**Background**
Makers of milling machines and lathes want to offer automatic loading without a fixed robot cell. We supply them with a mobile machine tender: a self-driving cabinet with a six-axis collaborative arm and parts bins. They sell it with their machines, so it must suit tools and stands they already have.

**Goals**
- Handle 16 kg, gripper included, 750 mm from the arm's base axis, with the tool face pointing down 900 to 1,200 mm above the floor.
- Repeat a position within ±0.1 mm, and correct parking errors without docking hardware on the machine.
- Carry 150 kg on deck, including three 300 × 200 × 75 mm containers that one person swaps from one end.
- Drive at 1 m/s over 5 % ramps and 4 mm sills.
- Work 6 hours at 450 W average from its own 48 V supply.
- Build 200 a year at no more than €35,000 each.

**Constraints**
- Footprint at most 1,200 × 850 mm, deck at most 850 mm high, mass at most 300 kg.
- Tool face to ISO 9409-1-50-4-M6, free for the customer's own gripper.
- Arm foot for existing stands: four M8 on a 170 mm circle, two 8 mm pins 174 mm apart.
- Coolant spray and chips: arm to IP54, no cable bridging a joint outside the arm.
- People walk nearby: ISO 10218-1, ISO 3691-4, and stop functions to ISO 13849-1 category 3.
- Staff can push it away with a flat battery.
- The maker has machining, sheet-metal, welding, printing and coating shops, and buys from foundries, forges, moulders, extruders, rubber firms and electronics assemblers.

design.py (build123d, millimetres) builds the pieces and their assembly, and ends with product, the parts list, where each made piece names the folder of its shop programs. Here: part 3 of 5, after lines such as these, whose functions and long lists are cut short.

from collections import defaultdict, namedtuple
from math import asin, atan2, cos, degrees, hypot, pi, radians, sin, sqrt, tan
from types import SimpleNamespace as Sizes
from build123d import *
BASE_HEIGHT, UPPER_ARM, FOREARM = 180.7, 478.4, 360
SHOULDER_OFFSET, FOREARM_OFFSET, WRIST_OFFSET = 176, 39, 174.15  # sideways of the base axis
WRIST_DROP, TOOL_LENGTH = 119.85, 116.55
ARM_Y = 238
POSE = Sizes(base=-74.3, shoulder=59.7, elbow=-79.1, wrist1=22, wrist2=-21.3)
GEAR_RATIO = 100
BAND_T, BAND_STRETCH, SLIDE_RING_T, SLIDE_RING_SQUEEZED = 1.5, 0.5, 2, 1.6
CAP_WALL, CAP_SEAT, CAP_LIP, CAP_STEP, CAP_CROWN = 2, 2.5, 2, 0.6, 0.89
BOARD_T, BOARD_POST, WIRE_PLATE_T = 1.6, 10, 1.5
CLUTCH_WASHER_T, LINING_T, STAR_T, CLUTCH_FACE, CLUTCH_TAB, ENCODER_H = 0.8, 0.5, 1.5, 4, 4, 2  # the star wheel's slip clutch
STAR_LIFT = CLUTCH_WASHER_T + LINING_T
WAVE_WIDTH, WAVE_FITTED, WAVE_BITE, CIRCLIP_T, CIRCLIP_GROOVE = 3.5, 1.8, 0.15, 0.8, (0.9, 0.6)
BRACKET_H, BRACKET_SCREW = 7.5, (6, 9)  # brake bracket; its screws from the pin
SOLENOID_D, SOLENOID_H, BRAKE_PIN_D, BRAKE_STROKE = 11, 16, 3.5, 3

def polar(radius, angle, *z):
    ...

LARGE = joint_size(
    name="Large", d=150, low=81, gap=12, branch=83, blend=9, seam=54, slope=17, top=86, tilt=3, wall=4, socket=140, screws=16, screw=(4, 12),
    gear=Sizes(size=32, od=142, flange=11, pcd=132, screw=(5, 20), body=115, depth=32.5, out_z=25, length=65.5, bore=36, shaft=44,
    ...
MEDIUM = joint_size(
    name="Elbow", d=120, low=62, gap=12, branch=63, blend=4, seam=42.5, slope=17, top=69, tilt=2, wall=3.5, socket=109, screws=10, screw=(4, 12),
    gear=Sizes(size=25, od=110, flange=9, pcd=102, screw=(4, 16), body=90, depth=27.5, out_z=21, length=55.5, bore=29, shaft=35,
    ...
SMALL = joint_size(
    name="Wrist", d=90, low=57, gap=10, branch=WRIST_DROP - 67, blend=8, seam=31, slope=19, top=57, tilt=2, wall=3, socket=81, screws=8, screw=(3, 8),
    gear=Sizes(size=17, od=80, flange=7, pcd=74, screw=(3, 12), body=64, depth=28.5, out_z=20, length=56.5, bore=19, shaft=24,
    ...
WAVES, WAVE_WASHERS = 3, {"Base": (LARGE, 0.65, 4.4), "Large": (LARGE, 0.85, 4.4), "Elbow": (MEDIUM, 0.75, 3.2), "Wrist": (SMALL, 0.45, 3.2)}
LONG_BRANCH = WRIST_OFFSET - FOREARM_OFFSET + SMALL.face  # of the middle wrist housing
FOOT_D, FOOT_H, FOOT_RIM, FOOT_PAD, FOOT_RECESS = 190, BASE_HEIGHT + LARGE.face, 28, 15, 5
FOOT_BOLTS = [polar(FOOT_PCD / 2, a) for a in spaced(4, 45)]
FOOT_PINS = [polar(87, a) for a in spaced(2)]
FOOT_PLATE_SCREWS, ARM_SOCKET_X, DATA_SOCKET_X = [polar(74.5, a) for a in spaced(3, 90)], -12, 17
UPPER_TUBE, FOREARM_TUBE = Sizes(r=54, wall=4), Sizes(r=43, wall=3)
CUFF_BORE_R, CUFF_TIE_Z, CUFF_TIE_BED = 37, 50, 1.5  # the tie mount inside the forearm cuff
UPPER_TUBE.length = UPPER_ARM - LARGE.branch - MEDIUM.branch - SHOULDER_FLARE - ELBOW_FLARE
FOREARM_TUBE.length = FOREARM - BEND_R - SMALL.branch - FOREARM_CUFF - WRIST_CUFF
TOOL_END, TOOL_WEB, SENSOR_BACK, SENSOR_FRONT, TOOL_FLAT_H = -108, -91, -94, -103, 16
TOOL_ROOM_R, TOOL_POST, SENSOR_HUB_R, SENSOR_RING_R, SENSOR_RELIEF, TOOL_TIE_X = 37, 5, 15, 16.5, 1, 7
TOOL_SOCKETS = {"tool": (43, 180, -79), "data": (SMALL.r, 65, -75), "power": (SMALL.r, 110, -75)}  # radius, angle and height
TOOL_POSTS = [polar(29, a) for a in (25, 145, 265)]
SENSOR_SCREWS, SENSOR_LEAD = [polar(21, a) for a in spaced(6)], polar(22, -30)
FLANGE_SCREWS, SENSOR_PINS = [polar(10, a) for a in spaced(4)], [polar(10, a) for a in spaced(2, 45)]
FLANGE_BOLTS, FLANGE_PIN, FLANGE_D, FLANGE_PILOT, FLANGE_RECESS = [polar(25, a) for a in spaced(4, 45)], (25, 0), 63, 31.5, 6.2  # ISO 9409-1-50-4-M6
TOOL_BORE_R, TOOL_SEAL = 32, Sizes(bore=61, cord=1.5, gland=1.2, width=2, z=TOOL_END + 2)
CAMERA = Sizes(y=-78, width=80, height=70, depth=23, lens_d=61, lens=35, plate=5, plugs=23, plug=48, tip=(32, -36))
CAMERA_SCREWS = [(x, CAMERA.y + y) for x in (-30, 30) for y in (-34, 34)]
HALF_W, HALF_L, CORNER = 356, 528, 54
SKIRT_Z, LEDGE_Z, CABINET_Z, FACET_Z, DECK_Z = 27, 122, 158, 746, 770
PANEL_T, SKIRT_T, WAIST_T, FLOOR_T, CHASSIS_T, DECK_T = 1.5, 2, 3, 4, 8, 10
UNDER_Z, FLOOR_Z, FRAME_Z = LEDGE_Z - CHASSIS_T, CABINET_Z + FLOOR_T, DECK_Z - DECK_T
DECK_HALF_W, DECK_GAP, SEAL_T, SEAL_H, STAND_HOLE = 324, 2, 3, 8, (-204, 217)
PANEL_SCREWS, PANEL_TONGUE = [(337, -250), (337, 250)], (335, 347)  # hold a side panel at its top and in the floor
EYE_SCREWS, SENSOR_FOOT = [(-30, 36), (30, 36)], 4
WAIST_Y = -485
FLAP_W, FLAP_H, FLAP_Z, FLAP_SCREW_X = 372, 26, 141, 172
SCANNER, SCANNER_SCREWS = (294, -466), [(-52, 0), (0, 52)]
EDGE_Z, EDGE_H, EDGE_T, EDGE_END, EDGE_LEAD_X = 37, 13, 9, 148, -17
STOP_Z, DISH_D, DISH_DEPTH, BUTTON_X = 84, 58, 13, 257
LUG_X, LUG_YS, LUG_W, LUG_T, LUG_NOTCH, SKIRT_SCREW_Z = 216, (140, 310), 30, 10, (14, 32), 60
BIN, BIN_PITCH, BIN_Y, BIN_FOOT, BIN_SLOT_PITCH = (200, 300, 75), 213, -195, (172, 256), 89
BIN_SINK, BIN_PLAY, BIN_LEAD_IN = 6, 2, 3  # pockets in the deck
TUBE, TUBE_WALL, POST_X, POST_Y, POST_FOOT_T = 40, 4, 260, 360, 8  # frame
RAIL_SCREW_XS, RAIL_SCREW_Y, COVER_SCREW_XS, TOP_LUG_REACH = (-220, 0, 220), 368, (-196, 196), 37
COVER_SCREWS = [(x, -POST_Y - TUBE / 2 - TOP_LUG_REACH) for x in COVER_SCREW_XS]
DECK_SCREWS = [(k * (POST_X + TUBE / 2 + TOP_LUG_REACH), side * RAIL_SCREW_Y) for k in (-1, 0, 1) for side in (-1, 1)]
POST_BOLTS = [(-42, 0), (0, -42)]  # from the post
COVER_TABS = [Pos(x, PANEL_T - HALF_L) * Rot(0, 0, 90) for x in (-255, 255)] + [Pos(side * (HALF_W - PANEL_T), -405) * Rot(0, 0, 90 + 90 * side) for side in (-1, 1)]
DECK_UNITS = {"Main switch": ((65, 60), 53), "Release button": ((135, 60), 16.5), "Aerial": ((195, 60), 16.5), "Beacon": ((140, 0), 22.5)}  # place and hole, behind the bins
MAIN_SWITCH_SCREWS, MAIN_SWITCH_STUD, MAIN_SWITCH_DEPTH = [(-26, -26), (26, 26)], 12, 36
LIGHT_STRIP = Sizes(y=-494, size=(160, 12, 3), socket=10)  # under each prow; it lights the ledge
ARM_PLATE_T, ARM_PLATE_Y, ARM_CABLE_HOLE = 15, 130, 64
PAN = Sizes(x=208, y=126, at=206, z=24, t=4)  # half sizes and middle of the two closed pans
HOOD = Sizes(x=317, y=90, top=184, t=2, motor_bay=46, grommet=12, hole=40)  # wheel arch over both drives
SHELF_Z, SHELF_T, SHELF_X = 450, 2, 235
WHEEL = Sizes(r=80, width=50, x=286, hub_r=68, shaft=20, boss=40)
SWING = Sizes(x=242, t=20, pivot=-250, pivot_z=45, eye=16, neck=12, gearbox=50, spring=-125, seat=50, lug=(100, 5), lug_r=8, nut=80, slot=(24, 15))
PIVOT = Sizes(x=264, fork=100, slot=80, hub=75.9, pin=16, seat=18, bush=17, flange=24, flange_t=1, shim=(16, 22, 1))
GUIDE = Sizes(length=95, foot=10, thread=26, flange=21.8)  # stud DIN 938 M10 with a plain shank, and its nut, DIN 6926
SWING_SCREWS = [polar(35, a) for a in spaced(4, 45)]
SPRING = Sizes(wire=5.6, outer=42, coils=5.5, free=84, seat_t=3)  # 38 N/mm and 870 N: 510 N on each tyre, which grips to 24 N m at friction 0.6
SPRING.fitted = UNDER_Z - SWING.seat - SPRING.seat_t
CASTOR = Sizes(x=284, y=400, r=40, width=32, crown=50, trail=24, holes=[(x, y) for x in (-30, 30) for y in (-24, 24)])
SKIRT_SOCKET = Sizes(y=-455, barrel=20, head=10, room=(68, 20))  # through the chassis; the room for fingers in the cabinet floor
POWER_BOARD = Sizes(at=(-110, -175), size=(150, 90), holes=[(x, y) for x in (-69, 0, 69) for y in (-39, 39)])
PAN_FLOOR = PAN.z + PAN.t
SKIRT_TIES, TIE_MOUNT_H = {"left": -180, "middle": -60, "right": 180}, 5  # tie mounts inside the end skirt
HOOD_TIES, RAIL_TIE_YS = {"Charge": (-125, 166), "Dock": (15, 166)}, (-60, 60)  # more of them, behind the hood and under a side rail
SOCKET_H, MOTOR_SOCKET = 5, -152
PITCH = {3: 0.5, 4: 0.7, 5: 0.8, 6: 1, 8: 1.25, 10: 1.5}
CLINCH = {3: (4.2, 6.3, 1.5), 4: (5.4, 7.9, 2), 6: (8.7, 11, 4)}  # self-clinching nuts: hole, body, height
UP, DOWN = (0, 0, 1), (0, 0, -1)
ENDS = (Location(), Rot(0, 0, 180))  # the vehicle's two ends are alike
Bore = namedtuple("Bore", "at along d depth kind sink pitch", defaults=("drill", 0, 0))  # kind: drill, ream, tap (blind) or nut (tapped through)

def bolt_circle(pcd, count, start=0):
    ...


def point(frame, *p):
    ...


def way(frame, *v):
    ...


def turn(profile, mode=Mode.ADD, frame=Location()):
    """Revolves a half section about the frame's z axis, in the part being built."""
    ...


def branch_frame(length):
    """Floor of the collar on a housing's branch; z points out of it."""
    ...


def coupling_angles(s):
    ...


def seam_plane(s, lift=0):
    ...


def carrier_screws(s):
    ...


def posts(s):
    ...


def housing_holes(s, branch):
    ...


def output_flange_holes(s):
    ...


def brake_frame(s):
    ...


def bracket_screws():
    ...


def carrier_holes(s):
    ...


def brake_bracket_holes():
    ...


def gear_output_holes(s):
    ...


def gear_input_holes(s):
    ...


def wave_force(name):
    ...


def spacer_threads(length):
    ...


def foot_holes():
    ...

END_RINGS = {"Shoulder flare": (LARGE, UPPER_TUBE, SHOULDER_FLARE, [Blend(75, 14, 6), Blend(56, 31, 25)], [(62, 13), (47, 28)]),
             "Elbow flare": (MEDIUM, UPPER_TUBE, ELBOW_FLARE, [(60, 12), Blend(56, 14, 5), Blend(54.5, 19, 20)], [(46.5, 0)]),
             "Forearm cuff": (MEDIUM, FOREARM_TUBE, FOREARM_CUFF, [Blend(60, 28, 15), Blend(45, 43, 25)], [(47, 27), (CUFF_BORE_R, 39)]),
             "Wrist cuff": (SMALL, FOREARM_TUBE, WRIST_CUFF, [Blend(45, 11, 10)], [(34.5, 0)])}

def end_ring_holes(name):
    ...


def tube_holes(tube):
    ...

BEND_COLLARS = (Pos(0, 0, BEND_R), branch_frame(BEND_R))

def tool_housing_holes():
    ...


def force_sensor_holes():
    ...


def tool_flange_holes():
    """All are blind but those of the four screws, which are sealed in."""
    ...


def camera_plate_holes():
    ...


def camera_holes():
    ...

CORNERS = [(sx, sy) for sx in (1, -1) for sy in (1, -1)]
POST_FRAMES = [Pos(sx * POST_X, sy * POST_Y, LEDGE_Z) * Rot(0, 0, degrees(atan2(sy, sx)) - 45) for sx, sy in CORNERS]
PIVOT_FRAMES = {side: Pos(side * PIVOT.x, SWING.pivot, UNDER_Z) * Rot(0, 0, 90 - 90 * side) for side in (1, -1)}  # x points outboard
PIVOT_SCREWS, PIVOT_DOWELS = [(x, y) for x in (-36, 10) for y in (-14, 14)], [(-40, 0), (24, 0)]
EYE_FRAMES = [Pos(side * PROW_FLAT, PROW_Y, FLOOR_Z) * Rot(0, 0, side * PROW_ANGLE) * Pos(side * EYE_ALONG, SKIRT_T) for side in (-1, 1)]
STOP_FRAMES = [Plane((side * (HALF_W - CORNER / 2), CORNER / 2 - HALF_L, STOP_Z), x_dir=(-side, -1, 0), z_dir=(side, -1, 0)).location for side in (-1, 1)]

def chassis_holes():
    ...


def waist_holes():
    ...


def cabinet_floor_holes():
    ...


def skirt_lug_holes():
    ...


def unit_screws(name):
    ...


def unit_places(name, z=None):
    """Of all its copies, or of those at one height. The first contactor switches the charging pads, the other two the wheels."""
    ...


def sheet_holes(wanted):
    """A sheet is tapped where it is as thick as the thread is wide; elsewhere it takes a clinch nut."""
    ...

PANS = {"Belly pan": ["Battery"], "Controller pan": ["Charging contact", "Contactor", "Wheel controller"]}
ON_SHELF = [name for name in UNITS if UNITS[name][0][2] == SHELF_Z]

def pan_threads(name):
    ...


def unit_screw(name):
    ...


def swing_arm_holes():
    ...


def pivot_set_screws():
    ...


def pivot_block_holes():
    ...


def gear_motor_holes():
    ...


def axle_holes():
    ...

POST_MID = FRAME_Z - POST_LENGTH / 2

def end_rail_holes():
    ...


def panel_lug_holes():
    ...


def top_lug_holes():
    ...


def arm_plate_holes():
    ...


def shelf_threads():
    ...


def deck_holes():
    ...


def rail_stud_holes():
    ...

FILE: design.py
# ---------------------------------------------------------------- fasteners
HEX_KEY = {3: 2.5, 4: 3, 5: 4, 6: 5, 8: 6}
CAP_HEAD = {3: 5.5, 4: 7, 5: 8.5, 6: 10, 8: 13}
STANDARD = {"Cap screw": "ISO4762", "Button screw": "ISO7380", "Sunk screw": "ISO10642"}


def key_socket(top, across, depth):
    with BuildSketch(Plane.XY.offset(top)) as socket:
        RegularPolygon(across / 2, 6, major_radius=False)
    extrude(socket.sketch, -depth, mode=Mode.SUBTRACT)


def make_screw(kind, d, length):
    head = {"Cap screw": [(d / 2, 0), (CAP_HEAD[d] / 2, 0), (CAP_HEAD[d] / 2, d, d / 12), (0, d)],
            "Button screw": [(d / 2, 0), (0.95 * d, 0), (0.95 * d, 0.1 * d), (0.75 * d, 0.37 * d), (0.45 * d, 0.55 * d), (0, 0.55 * d)],
            "Sunk screw": [(d / 2, -0.62 * d), (1.12 * d, 0), (0, 0)]}[kind]
    with BuildPart() as screw:
        turn([(0, -length), (d / 2, -length, d / 10), *head])
        key_socket(head[-1][1], HEX_KEY[d] * (1 if kind == "Cap screw" else 0.8), 0.4 * d)
    return screw.part


def make_set_screw(d, length):
    with BuildPart() as screw:
        turn([(0, -length), (d / 2, -length, 0.6), (d / 2, 0), (0, 0)])
        key_socket(0, d / 2, 0.6 * d)
    return screw.part


def make_clinch_stud(d, length):
    with BuildPart() as stud:
        turn([(0, 0), (d / 2, 0), (d / 2, length, 0.45), (0, length)])
    return stud.part


def make_clinch_nut(thread):
    hole, body, height = CLINCH[thread]
    with BuildPart() as nut:
        turn([(thread / 2, -0.9), (hole / 2, -0.9), (hole / 2, 0), (body / 2, 0), (body / 2, height), (thread / 2, height)])
    return nut.part


def make_nut(thread, across, height, collar=0):
    with BuildPart() as nut:
        with BuildSketch():
            RegularPolygon(across / 2, 6, major_radius=False)
            Circle(thread / 2, mode=Mode.SUBTRACT)
        extrude(amount=height)
        if collar:
            turn([(thread / 2, height), (across / 2 - 0.5, height), (across / 2 - 0.5, height + collar, 0.11 * thread), (thread / 2, height + collar)])
    return nut.part


# ---------------------------------------------------------------- where every copy stands, on which body, and in what order it goes in
PLACES, BODIES, PIECES = defaultdict(list), defaultdict(list, vehicle=[]), {}
JOINS, JOINTS, COUPLES, DRIVES, STOPS, SPRINGS, WHEELS = [], [], [], [], [], [], []
# Every screw, panel nut and screw-in socket goes in with medium thread-locker, which also seals its thread.
# It would crack polycarbonate, so the caps' screws and the beacon's nut have a dry nylon patch instead.
ALU, CAST, STEEL, STRONG, SHEET = "aluminium 6061-T6", "aluminium A356", "mild steel S235", "structural steel S355", "steel DC01"  # the foundry delivers the castings in temper T6
GREY, SILVER, BLUE, LIGHT, DARK = "#737475 paint", "#d9d9da anodised aluminium", "#aec5ea plastic", "#d0d0d0 paint", "#3a3a3c paint"


def made(name, material, finish, holes=(), **more):
    PIECES[name] = {"folder": name.lower().replace(" ", "_"), "material": material, "finish": finish, **threads(holes), **more}
    return name


def bought(name, sold_as, material, finish, grams, holes=(), male=None, **more):
    PIECES[name] = {"bought": sold_as, "material": material, "finish": finish, "grams": grams, **threads(holes, male), **more}
    return name


def threads(holes, male=None):
    found = [{"male": False, "d": h.d, "pitch": h.pitch or PITCH[h.d], "from": h.at, "to": tuple(Vector(h.at) + Vector(h.along) * h.depth)} for h in holes if h.kind in ("tap", "nut")]
    if male:
        found.append({"male": True, "d": male[0], "pitch": male[1], "from": (0, 0, 0), "to": (0, 0, male[2])})
    return {"threads": found} if found else {}


def put(name, place, body="vehicle"):
    PLACES[name].append(place)
    BODIES[body].append(f"{name}-{len(PLACES[name])}")
    return BODIES[body][-1]


def step(names, direction, travel):
    return {"put": [names] if isinstance(names, str) else names, "from": direction, "travel": travel}


def group(name, steps, direction, travel):
    return [{"group": name, "steps": steps}, step("@" + name, direction, travel)]


def screws(kind, size, places, body="vehicle", aside=None):
    """Puts screws in; those that point the same way share a step. aside: the moves out from under something."""
    name = f"{kind} M{size[0]}x{size[1]}"
    PIECES[name] = {"bought": f"{STANDARD[kind]} M{size[0]}x{size[1]}"}
    by_way = defaultdict(list)
    for place in places:
        by_way[tuple(round(v, 6) for v in way(place, *UP))].append(put(name, place, body))
    if aside:
        return [{"put": names, "path": [tuple(Vector(direction) * (size[1] + 35)), *aside]} for direction, names in by_way.items()]
    return [step(names, direction, size[1] + 3) for direction, names in by_way.items()]


def at(frame, points, z=0, flip=False):
    return [frame * Pos(x, y, z) * Rot(180 * flip, 0, 0) for x, y in points]


def facing(origin, direction):
    return Plane(origin, z_dir=direction).location


def hinge(name, on, moves, frame, **more):
    JOINTS.append({"name": name, "type": "hinge", "on": on, "moves": moves, "at": point(frame, 0, 0, 0), "axis": way(frame, *UP), **more})

def spacer(length):
    depth, stud = spacer_threads(length)
    return bought(f"Spacer {length}", f"hexagon spacer M3 x {length}, male and female", "brass", "nickel", 0.2 * length, [Bore((0, 0, length), DOWN, 3, depth, "nut")], (3, 0.5, -stud))


def next_wrist(distance, angle):
    return Rot(0, 0, angle) * Plane((0, 0, -distance), x_dir=UP, z_dir=(0, 1, 0)).location


FOOT = Pos(0, ARM_Y, DECK_Z)
J1 = FOOT * Pos(0, 0, BASE_HEIGHT) * Rot(0, 0, POSE.base)
J2 = J1 * Plane((SHOULDER_OFFSET, 0, 0), x_dir=(0, 1, 0), z_dir=(1, 0, 0)).location * Rot(0, 0, POSE.shoulder)
J3 = J2 * Pos(UPPER_ARM, 0, 0) * Rot(0, 0, 180)
BEND = J2 * Pos(UPPER_ARM, 0, FOREARM_OFFSET - SHOULDER_OFFSET) * Rot(0, 0, POSE.elbow)
J4 = BEND * Plane((FOREARM, 0, 0), x_dir=(-1, 0, 0), z_dir=DOWN).location
J5 = J4 * next_wrist(WRIST_OFFSET - FOREARM_OFFSET, -POSE.wrist1)
J6 = J5 * next_wrist(WRIST_DROP, POSE.wrist2)
CAMERA_FRAME = J6 * Pos(0, CAMERA.y, -TOOL_LENGTH - CAMERA.plate)
TOOL_BOARD = J6 * Pos(0, 0, TOOL_WEB + TOOL_POST)
ArmJoint = namedtuple("ArmJoint", "name size frame housing body output collar")  # body carries the housing, output the flange, which sits in the collar
ARM = [ArmJoint("base", LARGE, J1, "Large housing", "shoulder link", "vehicle", FOOT * Pos(0, 0, FOOT_H)),
       ArmJoint("shoulder", LARGE, J2, "Large housing", "upper arm", "shoulder link", J1 * branch_frame(LARGE.branch)),
       ArmJoint("elbow", MEDIUM, J3, "Elbow housing", "upper arm", "forearm", BEND * BEND_COLLARS[0]),
       ArmJoint("wrist 1", SMALL, J4, "Wrist housing", "forearm", "first wrist link", J5 * branch_frame(LONG_BRANCH)),
       ArmJoint("wrist 2", SMALL, J5, "Long wrist housing", "first wrist link", "second wrist link", J6 * branch_frame(SMALL.branch)),
       ArmJoint("wrist 3", SMALL, J6, "Wrist housing", "second wrist link", "tool", J6 * Pos(0, 0, SMALL.face))]


def grommet_of(s):
    return "Large grommet" if s is LARGE else "Grommet"


def build_joint(j):
    """One joint module, built on the bench; all inside the housing"""
    s, f, n, g, m = j.size, j.frame, j.size.name, j.size.gear, j.size.motor
    out, spin, slip, catch = j.collar * Pos(0, 0, -s.face), j.name + " rotor", j.name + " star wheel", j.name + " brake pin"
    up, down, far = way(f, *UP), way(f, *DOWN), 2 * s.top + 20
    gear = f"strain wave reducer, sealed hollow unit {g.size}, high-torque series, {GEAR_RATIO} to 1, with crossed roller output bearing"
    motor = f"frameless torque motor {m.od} x {m.stack}, 48 V, {m.torque} N m"
    bearing, brake = f"sealed ball bearing {s.bearing.name}", "tubular pull solenoid 12 V 1.5 W, spring-out locking pin, pin and guide hardened to 56 HRC"
    housing = put(made(j.housing, CAST, GREY, housing_holes(s, s.branch)), f, j.body)
    case = put(bought(n + " gear case", gear, "alloy steel", "grey steel", g.grams[0]), f, j.body)
    output = put(bought(n + " gear output", gear, "bearing steel", "bright steel", g.grams[1], gear_output_holes(s)), out, j.output)
    shaft = put(bought(n + " gear input", gear, "alloy steel", "bright steel", g.grams[2], gear_input_holes(s)), f, spin)
    stator = put(bought(n + " stator", motor, "electrical steel", "copper", m.grams[0]), f, j.body)
    rotor = put(bought(n + " rotor", motor, "steel", "nickel", m.grams[1]), f, spin)
    hub = put(made(n + " rotor hub", "alloy steel 42CrMo4", "bright steel"), f, spin)
    carrier = put(made(n + " bearing carrier", ALU, "aluminium", carrier_holes(s)), f, j.body)
    races = [put(bought(f"{n} bearing {side} ring", bearing, "bearing steel", "bright steel", s.bearing.grams / 2), f * Pos(0, 0, s.deck - s.bearing.width), body)
             for side, body in (("outer", j.body), ("inner", spin))]
    steady = [put(bought(f"{n} steady {side} ring", f"shielded ball bearing {s.steady.name}", "bearing steel", "bright steel", round(share * s.steady.grams)), f * Pos(0, 0, s.steady_z), body)
              for side, body, share in (("outer", spin, 0.75), ("inner", j.output, 0.25))]
    washers = [put(made(n + " clutch washer", "stainless spring steel 301", "stainless steel"), f * Pos(0, 0, z), spin) for z in (s.deck, s.circlip - WAVE_FITTED - CLUTCH_WASHER_T)]
    linings = [put(bought(n + " lining", f"dry friction lining {s.bearing.bore + 2 * CLUTCH_FACE} x {LINING_T}, resin-bonded, friction 0.35", "bakelite", "brown plastic", 0.5), f * Pos(0, 0, s.deck + z), slip)
               for z in (CLUTCH_WASHER_T, STAR_LIFT + STAR_T)]
    star = put(made(n + " star wheel", "stainless spring steel 301", "stainless steel"), f * Pos(0, 0, s.deck + STAR_LIFT), slip)
    clutch = "Base" if j.name == "base" else n
    _, wave_t, wave_free = WAVE_WASHERS[clutch]
    wave = put(bought(clutch + " wave washer", f"wave spring washer, bore {s.bearing.bore}, {wave_free} free, {wave_force(clutch)} N at {WAVE_FITTED} high", "spring steel", "blackened steel",
                      round(0.09 * s.bearing.bore * wave_t, 1), flexible=True),
               f * Pos(0, 0, s.circlip - WAVE_FITTED - WAVE_BITE), spin)
    circlip = put(bought(n + " circlip", f"spiral retaining ring for a {s.bearing.bore} shaft", "spring steel", "bright steel", 3, flexible=True), f * Pos(0, 0, s.circlip), spin)
    fast = put(bought(n + " motor encoder ring", f"magnetic encoder ring, axial, one track of {s.ring_pairs} pole pairs, bore {s.bearing.bore}", "steel", "dark grey paint", round(0.2 * s.bearing.bore)), f * Pos(0, 0, s.hub_top - ENCODER_H), spin)
    slow = put(bought(n + " output encoder ring", f"absolute magnetic encoder ring, axial, nonius of {s.nonius.pairs} and {s.nonius.pairs - 1} pole pairs, bore {s.tube + 2}", "steel", "dark grey paint", s.nonius.od // 3),
               out * Pos(0, 0, s.hub_top - ENCODER_H), j.output)
    flange = put(made(n + " output flange", "aluminium 7075-T6", "aluminium", output_flange_holes(s)), out, j.output)
    tube = put(made(n + " cable tube", ALU, "aluminium"), out, j.output)
    guide = put(made(n + " wire guide", "acetal (POM)", "white plastic"), out, j.output)
    sleeves = [put(made(n + " ring sleeve", ALU, "aluminium"), out, j.output)] if s is SMALL else []
    b = f * brake_frame(s)
    bracket = put(made("Brake bracket", ALU, "aluminium", brake_bracket_holes()), b, j.body)
    coil = put(bought("Brake solenoid", brake, "steel", "nickel", 10, male=(6, 0.75, -3.5)), b * Pos(0, 0, BRACKET_H), j.body)
    pin = put(bought("Brake pin", brake, "steel", "bright steel", 1.5), b * Pos(0, 0, BRACKET_H), catch)
    tiers = [[put(spacer(length), p, j.body) for p in at(f, posts(s), z)] for length, z in ((BOARD_POST, s.deck), (s.post, s.board + BOARD_T), (s.post, s.plate + WIRE_PLATE_T))]
    board = put(made(n + " drive board", "FR4", "green"), f * Pos(0, 0, s.board), j.body)
    plate = put(made(n + " wire plate", "aluminium 5052-H32", "aluminium"), f * Pos(0, 0, s.plate), j.body)
    grommet = put(bought(grommet_of(s), f"rubber grommet, bore {s.grommet}, hole {s.grommet + 3}", "rubber", "black rubber", 0.5), f * Pos(0, 0, s.plate), j.body)
    JOINS.extend([[stator, housing, "glue"], [rotor, hub, "glue"], [tube, flange, "glue"], [fast, hub, "glue"], [slow, tube, "glue"], [races[0], carrier, "glue"], [races[1], hub, "press"],
                  [guide, tube, "press"], [steady[0], hub, "glue"], *[[part, tube, "glue"] for part in (steady[1], *sleeves)], *[[lining, star, "glue"] for lining in linings]])
    inboard = s is LARGE  # base and shoulder stand on their outputs
    hinge(j.name, *((j.output, j.body) if inboard else (j.body, j.output)), f, range=[-360, 360])  # the controller counts these from the joint's own zero
    hinge(spin, j.body, spin, f)
    hinge(slip, spin, slip, f, holds_by=[washers[1], linings[1]])
    JOINTS.append({"name": j.name + " brake", "type": "slide", "on": j.body, "moves": catch, "at": point(b, 0, 0, BRACKET_H), "axis": down, "range": [0, BRAKE_STROKE]})
    STOPS.extend({"joint": j.name + " brake", "at": end, "between": [pin, coil]} for end in (0, BRAKE_STROKE))
    COUPLES.append({"follows": spin, "drive": j.name, "ratio": GEAR_RATIO if inboard else -GEAR_RATIO, "between": [shaft, output], "unit": True})
    DRIVES.extend([{"joint": j.name, "by": [stator, rotor], "rated": s.rated, "peak": s.peak, "speed": s.speed, "brake": True},
                   {"joint": j.name + " brake", "by": [coil, pin], "rated": 1, "peak": 2, "speed": 100}])
    return [{"put": [housing]}, step([case, output, shaft], down, far), *screws("Cap screw", g.screw, at(f, bolt_circle(g.pcd, 12, 15), s.seat - g.flange, True), j.body),
            step(stator, up, far), *group(spin, [{"put": [hub]}, step(rotor, down, 40)], up, far),
            *screws("Cap screw", g.in_screw, at(f, bolt_circle(g.in_pcd, 6), s.input + s.hub_floor), spin),
            step(carrier, up, far), *screws("Cap screw", (3, 12), at(f, carrier_screws(s), s.deck), j.body),
            step(races, up, far), step(washers[0], up, far), *group(slip, [{"put": [star]}, step(linings[0], down, 10), step(linings[1], up, 10)], up, far),
            step(washers[1], up, far), step(wave, up, far), {"put": [circlip], "in_place": "wound"}, step(fast, up, far),
            *group(j.name + " output", [{"put": [flange]}, step(tube, down, far), step(guide, down, 20)], down, far),
            *screws("Cap screw", g.out_screw, at(out, bolt_circle(g.out_pcd, 12), -s.low - s.web, True), j.output),
            *[step(item, up, far) for item in (steady, *sleeves, slow, bracket)], *screws("Sunk screw", (3, 12), at(b, bracket_screws(), BRACKET_H), j.body),
            *[step(item, up, far) for item in ([coil, pin], tiers[0], board, tiers[1], plate, tiers[2], grommet)]]


def couple(s, collar, body):
    """The radial screws of a coupling, and the band that is stretched over them."""
    heads = [collar * facing(polar(s.r - BAND_T - 0.1, a, s.screw_z), polar(1, a, 0)) for a in coupling_angles(s)]
    return [*screws("Sunk screw", s.screw, heads, body), {"put": [put(made(s.name + " band", "rubber NBR", "#303030 rubber"), collar, body)], "in_place": "opened"}]  # stretched


def slide_ring(j):
    return put(made(j.size.name + " slide ring", "felt", "#48484a rubber"), j.collar * Pos(0, 0, j.size.collar), j.output)


def build_tube(name, tube, rings, start, end, body):
    first, last = (put(made(r, ALU, SILVER, end_ring_holes(r)), place, body) for r, place in zip(rings, (start, end)))
    frame, along = start * Pos(0, 0, END_RINGS[rings[0]][2]), way(start, *UP)
    middle = put(made(name, ALU, SILVER), frame, body)
    pins = [dowel(4, 8, frame * facing(h.at, h.along) * Pos(0, 0, 0.1), body) for h in tube_holes(tube)]
    JOINS.extend([[first, middle, "glue"], [last, middle, "glue"], *[[pin, middle, "press"] for pin in pins]])
    inner = [{"put": [first]}]
    if tube is FOREARM_TUBE:
        place = start * Plane((CUFF_BORE_R - CUFF_TIE_BED, 0, CUFF_TIE_Z), x_dir=UP, z_dir=(-1, 0, 0)).location
        mount = put(bought("Cuff tie mount", "cable tie mount 19 x 19, bedded in epoxy", "PA6", "black plastic", 1), place, body)
        JOINS.append([mount, first, "glue"])
        inner.append(step(mount, along, 50))
    return group(name.lower(), [*inner, step(middle, along, 40), step(last, along, 40), step(pins, way(frame, -1, 0, 0), 12)], along, 30)


def build_tool():
    f, up, down = J6, way(J6, *UP), way(J6, *DOWN)
    pins = [dowel(4, 8, p, "tool") for p in at(f, SENSOR_PINS, SENSOR_FRONT - 4)]
    JOINS.extend([pin, "Force sensor-1", "press"] for pin in pins)
    flange = put(made("Tool flange", "aluminium 7075-T6", SILVER, tool_flange_holes()), f, "tool")
    seal = put(bought("Tool seal", f"ORING {TOOL_SEAL.bore}x{TOOL_SEAL.cord}", "rubber NBR", "black rubber", 0.4), f * Pos(0, 0, TOOL_SEAL.z), "tool")  # 50 Shore A
    steps = [{"put": [put(made("Tool housing", ALU, SILVER, tool_housing_holes()), f, "tool")]},
             step(put(bought("Force sensor", "six-axis force and torque sensor 160 N, RS-485", "aluminium", "aluminium", 90, force_sensor_holes()), f, "tool"), down, 40),
             *screws("Button screw", (4, 8), at(f, SENSOR_SCREWS, TOOL_WEB), "tool"), step(pins, down, 20),
             *group("tool flange", [{"put": [flange]}, {"put": [seal], "in_place": "opened"}], down, 20),
             *screws("Sunk screw", (4, 14), at(f, FLANGE_SCREWS, FLANGE_RECESS - TOOL_LENGTH, True), "tool"),
             step([put(spacer(TOOL_POST), p, "tool") for p in at(f, TOOL_POSTS, TOOL_WEB)], up, 50),
             step(put(made("Tool board", "FR4", "green"), TOOL_BOARD, "tool"), up, 50), *screws("Button screw", (3, 5), at(TOOL_BOARD, TOOL_POSTS, BOARD_T), "tool")]
    kinds = (("Tool socket", "8 poles, A-coded"), ("Camera data socket", "4 poles, D-coded"), ("Camera power socket", "4 poles, A-coded"))
    for (name, poles), (radius, angle, z) in zip(kinds, TOOL_SOCKETS.values()):
        place = f * facing(polar(radius, angle, z), polar(1, angle, 0))
        steps.append(step(put(bought(name, f"M8 panel socket with leads, {poles}", "brass", "nickel", 6, male=(8, 1, -6)), place, "tool"), way(place, *UP), 15))
    return steps


def dowel(d, length, place, body):
    PIECES[f"Dowel {d}x{length}"] = {"bought": f"ISO2338 {d}x{length}"}
    return put(f"Dowel {d}x{length}", place, body)


def build_arm():
    base, shoulder, elbow, wrist1, wrist2, wrist3 = ARM
    sockets = [s for name, sold_as, thread, x in (("Arm socket", "M17 panel socket, 4 poles, 14 A", 20, ARM_SOCKET_X), ("Foot data socket", "M12 panel socket, 4 poles, D-coded", 16, DATA_SOCKET_X))
               for s in (step(put(bought(name, sold_as, "brass", "nickel", 25, male=(thread, 1, -10)), FOOT * Pos(x, 0, FOOT_RECESS - 2) * Rot(180, 0, 0)), DOWN, 20),
                         step(put(panel_nut(thread), FOOT * Pos(x, 0, FOOT_RECESS)), UP, 20))]
    steps = [{"put": [put(made("Foot", ALU, SILVER, foot_holes()), FOOT)]},
             *group("arm socket", [{"put": [put(made("Foot plate", "aluminium 5052-H32", "aluminium"), FOOT * Pos(0, 0, FOOT_RECESS - 2))]}, *sockets], DOWN, 30),
             *screws("Button screw", (4, 8), at(FOOT, FOOT_PLATE_SCREWS, FOOT_RECESS - 2, True))]
    for j in (base, shoulder):
        outward = way(j.collar, *UP)
        steps += [step(slide_ring(j), outward, 20), *group(j.name, build_joint(j), outward, 30), *couple(LARGE, j.collar, j.output)]
    # Upper arm, forearm and wrist are each built and wired by themselves; their plugs meet in the open mouth of a tube before it is coupled.
    flares, cuffs = (J2 * branch_frame(LARGE.branch), J3 * branch_frame(MEDIUM.branch)), (BEND * BEND_COLLARS[1], J4 * branch_frame(SMALL.branch))
    steps += [*build_tube("Upper tube", UPPER_TUBE, ("Shoulder flare", "Elbow flare"), *flares, "upper arm"), *couple(LARGE, flares[0], "upper arm")]
    forearm = [*build_joint(elbow), step(slide_ring(elbow), way(J3, *DOWN), 20), step(put(made("Elbow bend", CAST, GREY), BEND, "forearm"), way(J3, *DOWN), 30), *couple(MEDIUM, elbow.collar, "forearm"),
               *build_tube("Forearm tube", FOREARM_TUBE, ("Forearm cuff", "Wrist cuff"), *cuffs, "forearm"), *couple(MEDIUM, cuffs[0], "forearm")]
    steps += [*group("forearm", forearm, way(flares[0], *UP), 60), *couple(MEDIUM, flares[1], "upper arm")]
    wrist = build_joint(wrist1)
    for j, name, inner in ((wrist1, "wrist 2", build_joint(wrist2)), (wrist2, "wrist 3", build_joint(wrist3)), (wrist3, "tool end", build_tool())):
        wrist += [step(slide_ring(j), way(j.frame, *DOWN), 20), *group(name, inner, way(j.frame, *DOWN), 30), *couple(SMALL, j.collar, j.output)]
    steps += [*group("wrist", wrist, way(cuffs[0], *UP), 60), *couple(SMALL, cuffs[1], "forearm")]
    for j in ARM:
        s, up = j.size, way(j.frame, *UP)
        steps += [step(put(made(s.name + " gasket", "foam", "#6a6a6c rubber"), j.frame * seam_plane(s).location, j.body), up, 60),
                  step(put(made(s.name + " cap", "PC-ABS", BLUE), j.frame, j.body), up, 60), *screws("Button screw", (3, 8), at(j.frame, posts(s), s.post_top + CAP_SEAT), j.body)]
    return steps


def build_camera():
    c, down, top = CAMERA_FRAME, way(J6, *DOWN), way(J6, 1, 0, 0)
    smart, cordset = "smart camera 24 V 6 W with lens tube", "M12 cordset plug, straight"
    inner = [{"put": [put(made("Camera plate", ALU, "#b4b4b8 anodised aluminium", camera_plate_holes()), J6 * Pos(0, 0, -TOOL_LENGTH - CAMERA.plate), "tool")]},
             step(put(bought("Camera", smart, "aluminium", "#17477a paint", 220, camera_holes()), c, "tool"), down, 20),
             *screws("Button screw", (4, 12), at(J6, CAMERA_SCREWS, -TOOL_LENGTH), "tool"),
             step(put(bought("Lens tube", smart, "aluminium", "#2a2a2a paint", 110, male=(56, 0.75, 4)), c * Pos(0, 0, -CAMERA.depth), "tool"), down, 20),
             step(put(bought("Teach tip", "probe stylus M3 x 28", "stainless steel", "bright steel", 3, male=(3, 0.5, 5)), c * Pos(*CAMERA.tip, -CAMERA.depth), "tool"), down, 45)]
    for y in (CAMERA.plugs, -CAMERA.plugs):
        place = c * facing((CAMERA.height / 2, y, -CAMERA.depth / 2), (1, 0, 0))
        inner.append(step([put(bought("Plug nut", cordset, "brass", "nickel", 8, male=(12, 1, -7)), place, "tool"), put(bought("Camera plug", cordset, "PA6", "black plastic", 8), place, "tool")], top, 20))
    pin = dowel(6, 12, J6 * Pos(*FLANGE_PIN, -TOOL_LENGTH - 6), "tool")
    JOINS.append([pin, "Camera plate-1", "press"])
    inner.insert(1, step(pin, way(J6, *UP), 20))
    return [*group("camera", inner, down, 20), *screws("Cap screw", (6, 12), at(J6, FLANGE_BOLTS, -TOOL_LENGTH - CAMERA.plate, True), "tool")]


def panel_nut(d):
    return bought(f"Panel nut M{d}", f"panel nut M{d} x 1", "brass", "nickel", 4, [Bore((0, 0, 0), UP, d, 3, "nut", pitch=1)])


def weld(name, to):
    JOINS.append([name, to, "weld"])
    return name


def tie_mount(place, on):
    JOINS.append([put(bought("Tie mount", "self-adhesive cable tie mount 19 x 19", "PA6", "black plastic", 1), place), on, "glue"])
    return JOINS[-1][0]


def trough_ends(name, on, rim, size):
    places = [rim * end * Plane.YZ.offset(size.x - size.t).location for end in ENDS]
    return [step(weld(weld(put(name, place), on), "Chassis plate-1"), way(place, *UP), 20) for place in places]


def build_chassis():
    plate = put(made("Chassis plate", STEEL, LIGHT, chassis_holes()), Location())
    waists = [weld(put(made("Waist", SHEET, LIGHT, waist_holes()), end), plate) for end in ENDS]
    floor = weld(weld(put(made("Cabinet floor", STEEL, LIGHT, cabinet_floor_holes()), Location()), waists[0]), waists[1])
    spots = [(end * Pos(x, SKIRT_T - HALF_L), 90) for end in ENDS for x in (-LUG_X, LUG_X)]
    spots += [(end * Pos(SKIRT_T - HALF_W, side * y), 0) for end in ENDS for y in LUG_YS for side in (-1, 1)]
    lugs = [weld(put(made("Skirt lug", STEEL, LIGHT, skirt_lug_holes()), spot * Rot(0, 0, angle) * Plane.XZ.offset(-LUG_T / 2).location), plate) for spot, angle in spots]
    hood = [{"put": [weld(put(made("Drive hood", SHEET, LIGHT), Pos(0, 0, HOOD.top) * Rot(180, 0, 0)), plate)]},
            *trough_ends(made("Hood end", SHEET, LIGHT), "Drive hood-1", Pos(0, 0, LEDGE_Z) * Rot(180, 0, 0), HOOD)]
    pans = [s for name, side in zip(PANS, (-1, 1)) for s in group(name.lower(), [
        *with_clinch_nuts(name, STEEL, LIGHT, pan_threads(name)), *trough_ends(made("Pan end", STEEL, LIGHT), name + "-1", Pos(0, side * PAN.at, UNDER_Z), PAN)], DOWN, 20)]
    skirts = [put(made("Side skirt", SHEET, LIGHT), end) for end in ENDS]
    JOINS.extend([*[[name + "-1", plate, "weld"] for name in PANS], *[[skirts[k < 4], lug, "weld"] for k, lug in enumerate(lugs[4:])]])
    return [{"put": [plate]}, step(waists, UP, 20), *group("drive hood", hood, UP, 60), step(floor, UP, 40), step([weld(put(made("Prow", SHEET, LIGHT), end), floor) for end in ENDS], UP, 20),
            step(lugs, DOWN, 20), *pans, *[step(skirt, way(end, 1, 0, 0), 20) for skirt, end in zip(skirts, ENDS)]]


def swing_to(y, z, height):
    """The swing arm's angle at which its point (y, z) stands at this height."""
    along, up = y - SWING.pivot, z - SWING.pivot_z
    return degrees(asin((height - SWING.pivot_z) / hypot(along, up)) - atan2(up, along))


def build_wheel_unit(side, name):
    """Sprung swing arm with gear motor and wheel"""
    swing, wheel, out, x = name + " swing arm", name + " wheel", (side, 0, 0), side * SWING.x
    axis = lambda along, y=0, z=WHEEL.r: Plane((side * along, y, z), x_dir=(0, 1, 0), z_dir=out).location
    pivot, on_seat = (SWING.pivot, SWING.pivot_z), Pos(x, SWING.spring, SWING.seat)
    face, hub_place = axis(SWING.x - SWING.t / 2), axis(WHEEL.x - WHEEL.width / 2)
    unit = "servo gear motor 48 V 400 W, planetary 20 to 1, with absolute safety encoder (Hiperface DSL) and spring brake"
    arm = put(made("Swing arm", STRONG, DARK, swing_arm_holes()), Pos(x - SWING.t / 2, 0, WHEEL.r) * Plane.YZ.location, swing)
    mount, middle = PIVOT_FRAMES[side], axis(PIVOT.x, *pivot)
    halves = (middle, middle * Rot(180, 0, 0))
    boss = weld(put(made("Pivot hub", STRONG, DARK), middle, swing), arm)
    bushes = [put(bought("Pivot bush", f"flanged composite bush {PIVOT.pin} x {PIVOT.seat} x {PIVOT.bush}, flange {PIVOT.flange}", "mild steel strip with sintered bronze and PTFE lining", "zinc steel", 8.3),
                  half * Pos(0, 0, PIVOT.hub / 2), swing) for half in halves]
    shims = [put(bought("Pivot shim", "shim ring {} x {} x {}, steel, DIN 988".format(*PIVOT.shim), "steel", "bright steel", 1.4), half * Pos(0, 0, PIVOT.slot / 2 - PIVOT.shim[2])) for half in halves]
    motor = put(bought("Gear motor", unit, "steel", "black paint", 4200, gear_motor_holes()), face, swing)
    axle = put(bought("Gear motor shaft", unit, "steel", "bright steel", 400, axle_holes()), face, wheel)
    key = put(bought("Wheel key", "parallel key DIN 6885 B 6 x 6 x 32", "steel", "bright steel", 9), hub_place * Pos(WHEEL.shaft / 2 - 0.5, 0, 20), wheel)
    hub = put(made("Wheel hub", ALU, "aluminium"), hub_place, wheel)
    tyre = put(made("Tyre", "rubber NBR", "black rubber"), hub_place, wheel)
    washer = put(bought("Wheel washer", "large washer 6.4 x 30 x 3", "steel", "zinc steel", 15), hub_place * Pos(0, 0, WHEEL.boss), wheel)
    fork = put(made("Pivot block", ALU, SILVER, pivot_block_holes()), mount)
    dowels = [dowel(8, 16, p, "vehicle") for p in at(mount, PIVOT_DOWELS, -8)]
    pin = put(bought("Pivot pin", f"hardened and ground pin {PIVOT.pin} f7 x {PIVOT.fork}, stainless", "stainless steel", "bright steel", 155), middle * Pos(0, 0, -PIVOT.fork / 2))
    PIECES["Set screw M5x12"] = {"bought": "ISO4026 M5x12"}
    grubs = [put("Set screw M5x12", mount * facing((h.at[0], PIVOT.pin / 2 + 11.99, h.at[2]), (0, 1, 0))) for h in pivot_set_screws()]
    seat = put(made("Spring seat", "steel C45", "blackened steel"), on_seat, swing)
    spring = put(made("Wheel spring", "spring steel", "blackened steel"), on_seat * Pos(0, 0, SPRING.seat_t), swing)
    guide = put(bought("Spring guide", f"stud DIN 938 M10 x {GUIDE.length}, 8.8", "steel", "zinc steel", 60), on_seat, swing)
    PIECES["Spring guide"]["threads"] = [{"male": True, "d": 10, "pitch": PITCH[10], "from": (0, 0, z0), "to": (0, 0, z1)} for z0, z1 in ((0, -GUIDE.foot), (GUIDE.length - GUIDE.thread, GUIDE.length))]
    stop = put(bought("Droop nut", "flange lock nut DIN 6926 M10", "steel", "zinc steel", 14, [Bore((0, 0, 0), UP, 10, 13, "nut")]),
               on_seat * Pos(0, 0, SWING.nut), swing)  # run down, it lifts the wheel clear, and a dead vehicle rolls on its castors
    JOINS.extend([*[[bush, boss, "press"] for bush in bushes], *[[peg, "Chassis plate-1", "press"] for peg in dowels], [tyre, hub, "glue"]])
    droop, bump = swing_to(SWING.spring + GUIDE.flange / 2, SWING.seat + SWING.nut, LEDGE_Z), swing_to(SWING.lug[0], WHEEL.r + SWING.lug[1], UNDER_Z - SWING.lug_r)
    hinge(swing, "vehicle", swing, facing((x, *pivot), (1, 0, 0)), range=[droop, bump], holds_by="load")  # droops into a dip in the floor, rises over a sill
    hinge(wheel, swing, wheel, facing((side * WHEEL.x, 0, WHEEL.r), (1, 0, 0)))
    STOPS.extend({"joint": swing, "at": angle, "between": [piece, "Chassis plate-1"]} for angle, piece in ((droop, stop), (bump, arm)))
    SPRINGS.append({"copy": spring, "from": [swing, point(on_seat, 0, 0, SPRING.seat_t)], "to": ["vehicle", (x, SWING.spring, UNDER_Z)]})
    DRIVES.append({"joint": wheel, "by": [motor, axle], "rated": 24, "peak": 70, "speed": 900, "brake": True})
    WHEELS.append([wheel, tyre])
    inner = [{"put": [arm]}, step(boss, (0, -1, 0), 30), *[step(bush, way(half, *UP), 30) for bush, half in zip(bushes, halves)],
             step([motor, axle], (-side, 0, 0), 90), *screws("Cap screw", (6, 30), at(face, SWING_SCREWS, SWING.t), swing), step(key, (0, 1, 0), 10),
             *group(wheel, [{"put": [hub]}, step(tyre, out, 60)], out, 60), step(washer, out, 20), *screws("Cap screw", (6, 12), [hub_place * Pos(0, 0, WHEEL.boss + 3)], wheel),
             step(fork, UP, 50), step(shims, DOWN, 40), step(pin, out, PIVOT.fork + 10), step(grubs, way(mount, 0, 1, 0), 20),
             *[step(item, UP, 110) for item in (guide, seat, spring)]]
    return [step(dowels, UP, 20), *group(name + " wheel unit", inner, DOWN, 170), *screws("Cap screw", (8, 25), at(mount, PIVOT_SCREWS, CHASSIS_T)), step(stop, UP, 30)]


def build_castor(k, sx, sy):
    unit, swivel, wheel = "swivel castor, plate 80 x 66, crowned polyurethane wheel 80 x 32, 98 Shore A, 150 kg", f"castor {k} swivel", f"castor {k} wheel"
    top = Pos(sx * CASTOR.x, sy * CASTOR.y, UNDER_Z)
    axle = facing(point(top, 0, CASTOR.trail, CASTOR.r - UNDER_Z), (1, 0, 0))
    parts = [put(bought("Castor plate", unit, "steel", "zinc steel", 300), top), put(bought("Castor fork", unit, "steel", "zinc steel", 350), top * Rot(0, 0, 90), swivel),
             put(bought("Castor wheel", unit, "PA6", "#8a3a22 plastic", 250), axle, wheel)]
    hinge(swivel, "vehicle", swivel, top)
    hinge(wheel, swivel, wheel, axle)
    WHEELS.append([wheel, parts[2]])
    return [step(parts, DOWN, 100), *screws("Button screw", (6, 10), at(top, CASTOR.holes, -4, True))]


SOLD_AS = {"Battery": ("LiFePO4 battery 48 V 60 Ah with thermistor, 35 A fuse, 20 A charge fuse, and BMS with CAN, pilot input and contactor output", "#27406b paint", 28000),
           "Wheel controller": ("two-axis safety servo controller 48 V 2 x 10 A, 30 A peak, with separate logic supply, precharge, SS1, STO, safe speed, CAN, brake outputs and chopper", DARK, 1100),
           "Charging contact": ("floor charging collector, 2 poles and pilot, 60 V 30 A", "black plastic", 350),
           "Arm controller": ("cobot control box for battery supply, 48 V, output limited to 12 A, with chopper, two safety processors that each cut that output, and two-channel safeguard and emergency stop inputs", "#9a9c9e paint", 4300),
           "Contactor": ("DC contactor 60 V 50 A with mirror contact, 24 V coil with suppressor", "black plastic", 120),
           "Converter": ("DC-DC converter 48 V to 24 V, 150 W", "aluminium", 500), "Navigation computer": ("fanless computer 24 V 35 W with gyroscope, CAN and WLAN", DARK, 1500),
           "Network switch": ("Ethernet switch, 6 ports, 24 V", DARK, 250), "Safety controller": ("modular safety controller 24 V, 24 inputs, 16 safe and 16 signal outputs, with speed monitor for two axes", "#e8c020 plastic", 950)}


def build_unit(name, z):
    sold_as, finish, grams = SOLD_AS[name]
    bought(name, sold_as, "PA6" if "plastic" in finish else "aluminium", finish, grams)
    gasket = [step(put(made("Shoe gasket", "foam", "#6a6a6c rubber"), unit_places(name)[0]), UP, 200)] if name == "Charging contact" else []
    return gasket + [s for place in unit_places(name, z) for s in (step(put(name, place), UP, 200), *screws("Button screw", unit_screw(name), at(place, unit_screws(name), 3)))]


def with_clinch_nuts(name, material, finish, wanted):
    sheet, nuts = put(made(name, material, finish, sheet_holes(wanted)), Location()), []
    for h in wanted:
        if h.depth < h.d:
            PIECES[f"Clinch nut M{h.d}"] = {"bought": f"CLINCH M{h.d}"}
            nuts.append(put(f"Clinch nut M{h.d}", facing(h.at, h.along) * Pos(0, 0, h.depth)))
    JOINS.extend([nut, sheet, "press"] for nut in nuts)
    return [{"put": [sheet]}, *[step(nuts, DOWN, 10)] * bool(nuts)]


def build_skirt(k, end):
    """End skirt, buttons, bumper and their harness come off as one: four screws that lie in the open, then, with the skirt drawn 150 out on its loop, one plug."""
    front = way(end, 0, -1, 0)
    skirt = put(made("End skirt", SHEET, LIGHT), end)
    inner = [{"put": [skirt]}, *build_bumper(k, end)]
    for frame in STOP_FRAMES:
        f = end * frame
        dish = put(made("Stop dish", ALU, "#c4bcbc anodised aluminium"), f)
        button = put(bought("Stop button", "emergency stop button 30 mm, M22, 2 NC contacts, 24 V", "PA6", "#f02020 plastic", 35, male=(22, 1, -32)), f * Pos(0, 0, -DISH_DEPTH))
        JOINS.append([dish, skirt, "glue"])
        inner += [step(dish, way(f, *UP), 30), step(button, way(f, *UP), 60), step(put(panel_nut(22), f * Pos(0, 0, -DISH_DEPTH - 5)), way(f, *DOWN), 40)]
    f = end * facing((BUTTON_X, -HALF_L, STOP_Z), (0, -1, 0))
    inner += [step(put(bought("Reset button", "steel push button M16, 1 NO contact, 24 V", "stainless steel", "bright steel", 15, male=(16, 1, -14)), f), front, 30),
              step(put(panel_nut(16), f * Pos(0, 0, -SKIRT_T - 3)), way(f, *DOWN), 15)]
    mounts = [tie_mount(end * Pos(x, SKIRT_T - HALF_L, STOP_Z) * Rot(-90, 0, 0), skirt) for x in SKIRT_TIES.values()]
    inner.append(step(mounts, way(end, 0, 1, 0), 15))
    f = end * facing((0, SKIRT_SOCKET.y, UNDER_Z), DOWN)
    return [step(put(bought("Skirt socket", "sealed M12 panel feed-through, 12 poles, wired pin to pin with no commons", "brass", "nickel", 30, male=(16, 1, -SKIRT_SOCKET.barrel)), f), DOWN, 100),
            step(put(panel_nut(16), f * Pos(0, 0, -CHASSIS_T - 3)), UP, 60), *group(f"end skirt {k}", inner, front, 420),
            *screws("Button screw", (4, 8), [end * facing((x, -HALF_L, SKIRT_SCREW_Z), (0, -1, 0)) for x in (-LUG_X, LUG_X)]),
            *screws("Button screw", (4, 10), [end * facing((side * (HALF_W + SKIRT_T), -LUG_YS[0], EDGE_Z), (side, 0, 0)) for side in (-1, 1)])]


def build_bumper(k, end):
    """The rail's flush studs leave a flat bed for the contact edge."""
    front = way(end, 0, -1, 0)
    rail = put(made("Bumper rail", SHEET, "#f4623a paint"), end)
    edge = put(bought("Contact edge", "safety contact edge 13 x 9, self-adhesive, 8.2 kOhm, made to length", "rubber", "black rubber", 160), end)
    PIECES.update({"Clinch stud M4x10": {"bought": "STUD M4x10"}, "Lock nut M4": {"bought": "ISO10511 M4"}})
    studs, nuts = ([put(name, end * facing(h.at, h.along) * Pos(0, 0, z)) for h in rail_stud_holes()] for name, z in (("Clinch stud M4x10", 0), ("Lock nut M4", 2 * SKIRT_T)))
    JOINS.extend([[edge, rail, "glue"], *[[stud, rail, "press"] for stud in studs]])
    return [*group(f"bumper {k}", [{"put": [rail]}, step(studs, front, 15), step(edge, front, 420)], front, 420), step(nuts, way(end, 0, 1, 0), 10)]

def build_sensors(end):
    scanner, flap = end * Pos(*SCANNER, FLOOR_Z), end * Pos(0, WAIST_Y, FLAP_Z) * Plane.XZ.location
    steps = [step(put(bought("Scanner", "safety laser scanner 275 degrees, 24 V 4 W", "aluminium", "#1c1c1c plastic", 670), scanner), UP, 90),
             *screws("Button screw", (4, 8), at(scanner, SCANNER_SCREWS, SENSOR_FOOT)), step(put(made("Service flap", SHEET, LIGHT), flap), way(flap, *UP), 60),
             *screws("Button screw", (3, 5), at(flap, [(-FLAP_SCREW_X, 0), (FLAP_SCREW_X, 0)], PANEL_T))]
    strip = put(bought("Light strip", "sealed LED light strip 160 x 12, white and red, with an amber flasher at each end, self-adhesive, 24 V 2 W", "PC", "#e4e4e4 plastic", 15), end * Pos(0, LIGHT_STRIP.y, CABINET_Z))
    JOINS.append([strip, "Cabinet floor-1", "glue"])
    steps.append({"put": [strip], "path": [(0, 0, -LIGHT_STRIP.socket - 2), way(end, 0, -60, 0)]})
    for eye in EYE_FRAMES:
        camera = put(bought("Depth camera", "stereo depth camera, USB 5 V 2 W", "aluminium", "#ececec paint", 90), end * eye)
        steps += [{"put": [camera], "path": [way(end * eye, 0, 6, 0), (0, 0, 60)]}, *screws("Button screw", (4, 8), at(end * eye, EYE_SCREWS, SENSOR_FOOT))]
    return steps


def build_frame():
    """Welded tube frame"""
    feet = [put(made("Post foot", STEEL, DARK), f) for f in POST_FRAMES]
    uprights = [weld(put(made("Post", STEEL, DARK), Plane((sx * POST_X, sy * POST_Y, POST_MID), x_dir=UP, z_dir=(-sy, 0, 0)).location), foot) for (sx, sy), foot in zip(CORNERS, feet)]
    end_rails = [weld(weld(put(made("End rail", STEEL, DARK, end_rail_holes()), ENDS[k] * Pos(0, POST_Y, z - TUBE / 2)), uprights[k]), uprights[k + 2])
                 for z in (FRAME_Z, SHELF_Z - SHELF_T) for k in range(2)]
    side_rails = [weld(weld(put(made("Side rail", STEEL, DARK), Pos(sx * POST_X, 0, FRAME_Z - TUBE / 2) * Rot(0, 0, 90)), uprights[2 * k]), uprights[2 * k + 1]) for k, sx in enumerate((1, -1))]
    plate = put(made("Arm plate", STEEL, DARK, arm_plate_holes()), Pos(0, ARM_Y, FRAME_Z - ARM_PLATE_T))
    for rail in (*side_rails, end_rails[0]):
        weld(plate, rail)
    lugs = [weld(put(made("Panel lug", STEEL, DARK, panel_lug_holes()), end * Plane.XZ.offset(-y - LUG_T / 2).location), rail) for end, rail in zip(ENDS, side_rails) for _, y in PANEL_SCREWS]
    roots = [(Pos(sx * (POST_X + TUBE / 2), sy * RAIL_SCREW_Y, FRAME_Z) * Rot(0, 0, 90 - 90 * sx), post) for (sx, sy), post in zip(CORNERS, uprights)]
    roots += [(end * Pos(x, POST_Y + TUBE / 2, DECK_Z - PANEL_T) * Rot(0, 0, 90), rail) for end, rail in zip(ENDS, end_rails) for x in COVER_SCREW_XS]
    lugs += [weld(put(made("Top lug", STEEL, DARK, top_lug_holes()), root * Plane.XZ.offset(-LUG_T / 2).location), tube) for root, tube in roots]
    inner = [{"put": [plate]}, step(side_rails, UP, 50), *[step(rail, DOWN, 50) for rail in end_rails[:1]], step(uprights, DOWN, 50),
             *[step(rail, (0, sy, 0), 50) for rail, sy in zip(end_rails[1:], (-1, 1, -1))], step(feet, DOWN, 20), step(lugs, UP, 50)]
    return [*group("frame", inner, UP, 250),
            *[s for f in POST_FRAMES for x, y in POST_BOLTS for s in screws("Cap screw", (8, 16), at(f, [(x, y)], POST_FOOT_T), aside=[way(f, -5 * y, -5 * x, 150)])]]


POWER_FRAME = Pos(*POWER_BOARD.at, SHELF_Z + BOARD_POST)


def build_shelf():
    inner = [*with_clinch_nuts("Shelf", "galvanised steel DX51D", "zinc steel", shelf_threads()),
             step([put(spacer(BOARD_POST), p) for p in at(POWER_FRAME, POWER_BOARD.holes, -BOARD_POST)], UP, 20),
             step(put(made("Power board", "FR4", "green"), POWER_FRAME), UP, 40), *screws("Button screw", (3, 5), at(POWER_FRAME, POWER_BOARD.holes, BOARD_T)),
             *[s for name in ON_SHELF for s in build_unit(name, SHELF_Z)]]
    return [{"group": "shelf", "steps": inner}, {"put": ["@shelf"], "path": [(0, 0, 10), (0, -850, 0)]},
            *[s for y in (-RAIL_SCREW_Y, RAIL_SCREW_Y) for s in screws("Button screw", (4, 8), [Pos(x, y, SHELF_Z) for x in RAIL_SCREW_XS], aside=[(0, y, 0)])]]


def build_side(end):
    """The service door: battery, fuses, controllers and the wheel units' screws lie behind it."""
    return [{"put": [put(made("Side panel", SHEET, LIGHT), end)], "path": [(0, 0, FLOOR_T + 2), way(end, 60, 0, 0)]}, *screws("Sunk screw", (3, 8), at(end, PANEL_SCREWS, DECK_Z))]


def build_cover(k, end):
    """Its tongues drop into the cabinet floor, and two screws through the lid hold it."""
    cover = put(made("End cover", SHEET, LIGHT), end)
    lid = weld(put(made("Cover lid", SHEET, LIGHT), end), cover)
    tabs = [weld(put(made("Cover tab", STEEL, LIGHT), end * tab * Plane.XZ.offset(-FLOOR_T / 2).location), cover) for tab in COVER_TABS]
    mat = put(made("Lid mat", "rubber EPDM", "#3c3c3c rubber"), end * Pos(0, 0, DECK_Z))
    JOINS.append([mat, lid, "glue"])
    return [{"group": f"end cover {k}", "steps": [{"put": [cover]}, step(lid, UP, 40), step(tabs, DOWN, 50), step(mat, UP, 10)]},
            {"put": [f"@end cover {k}"], "path": [(0, 0, FLOOR_T + 2), way(end, 0, -170, 0)]}, *screws("Button screw", (4, 8), at(end, COVER_SCREWS, DECK_Z))]


def on_deck(name):
    return Pos(*DECK_UNITS[name][0], DECK_Z)


def build_deck():
    deck = put(made("Deck", ALU, "#c8c8c8 anodised aluminium", deck_holes()), Pos(0, 0, DECK_Z))
    seal = put(bought("Deck seal", f"self-adhesive closed-cell sponge strip {SEAL_H} x {SEAL_T}", "foam", "#8c8c8e rubber", 12), Pos(0, 0, DECK_Z - 0.3))
    pins = [dowel(8, 16, p, "vehicle") for p in at(FOOT, FOOT_PINS, -DECK_T)]
    JOINS.extend([[seal, deck, "glue"], *[[pin, deck, "press"] for pin in pins]])
    inner = [{"put": [deck]}, step(seal, UP, 20), step(pins, UP, 20),
             step(put(bought("Main switch", "battery disconnect switch, 2 poles, 58 V 100 A, sealed, lockable", "PA6", "#b01818 plastic", 170), on_deck("Main switch")), UP, 50),
             *screws("Button screw", (4, 12), at(on_deck("Main switch"), MAIN_SWITCH_SCREWS, 4))]
    for name, sold_as, material, finish, grams, d in (("Release button", "sealed steel push button M16, long barrel, 1 NO contact, 24 V", "stainless steel", "bright steel", 18, 16),
                                                      ("Aerial", "WLAN puck aerial 2.4 and 5 GHz, M16, with coax lead", "PA6", "black plastic", 50, 16),
                                                      ("Beacon", "sealed LED beacon, green, amber and red, with 90 dB sounder, M22, 24 V 2 W", "PC", "#f0e6c8 plastic", 70, 22)):
        inner += [step(put(bought(name, sold_as, material, finish, grams, male=(d, 1, -18)), on_deck(name)), UP, 30), step(put(panel_nut(d), on_deck(name) * Pos(0, 0, -DECK_T - 3)), DOWN, 15)]
    return [*group("deck", inner, UP, 60), *screws("Sunk screw", (4, 16), at(Location(), DECK_SCREWS, DECK_Z))]


def build_top():
    bins = [put(bought("Bin", "Euro container 300 x 200 x 75, ESD", "PP", "#1e1e1e plastic", 330), Pos(k * BIN_PITCH, BIN_Y, DECK_Z - BIN_SINK)) for k in (-1, 0, 1)]
    JOINS.extend([crate, "Deck-1", "rests"] for crate in bins)
    return [*group("arm", build_arm(), UP, 40), *[s for x, y in FOOT_BOLTS for s in screws("Cap screw", (8, 40), at(FOOT, [(x, y)], FOOT_PAD), aside=[(5 * x, 0, 0)])],
            *build_camera(), step(bins, UP, 20)]


ORDER = [*build_chassis(), *build_wheel_unit(1, "left"), *build_wheel_unit(-1, "right"),
         step([put(bought("Hood grommet", f"slit rubber grommet, bore {HOOD.grommet}, hole {HOOD.hole}", "rubber", "black rubber", 4), Pos(side * (SWING.x + MOTOR_SOCKET), 0, HOOD.top - HOOD.t))
               for side in (1, -1)], UP, 20),
         *[s for k, corner in enumerate(CORNERS, 1) for s in build_castor(k, *corner)], *[s for name in PANS["Controller pan"] + PANS["Belly pan"] for s in build_unit(name, PAN_FLOOR)],
         *[s for k, end in enumerate(ENDS, 1) for s in build_skirt(k, end)], *[s for end in ENDS for s in build_sensors(end)],
         step([tie_mount(Plane((x, HOOD.y, z), x_dir=UP, z_dir=(0, 1, 0)).location, "Drive hood-1") for x, z in HOOD_TIES.values()], (0, 1, 0), 15),
         *build_frame(), step([tie_mount(Plane((-POST_X, y, FRAME_Z - TUBE), x_dir=(1, 0, 0), z_dir=DOWN).location, "Side rail-2") for y in RAIL_TIE_YS], DOWN, 15),
         *build_shelf(), *build_deck(), *build_top(), *[s for k, end in enumerate(ENDS, 1) for s in build_cover(k, end)], *[s for end in ENDS for s in build_side(end)]]
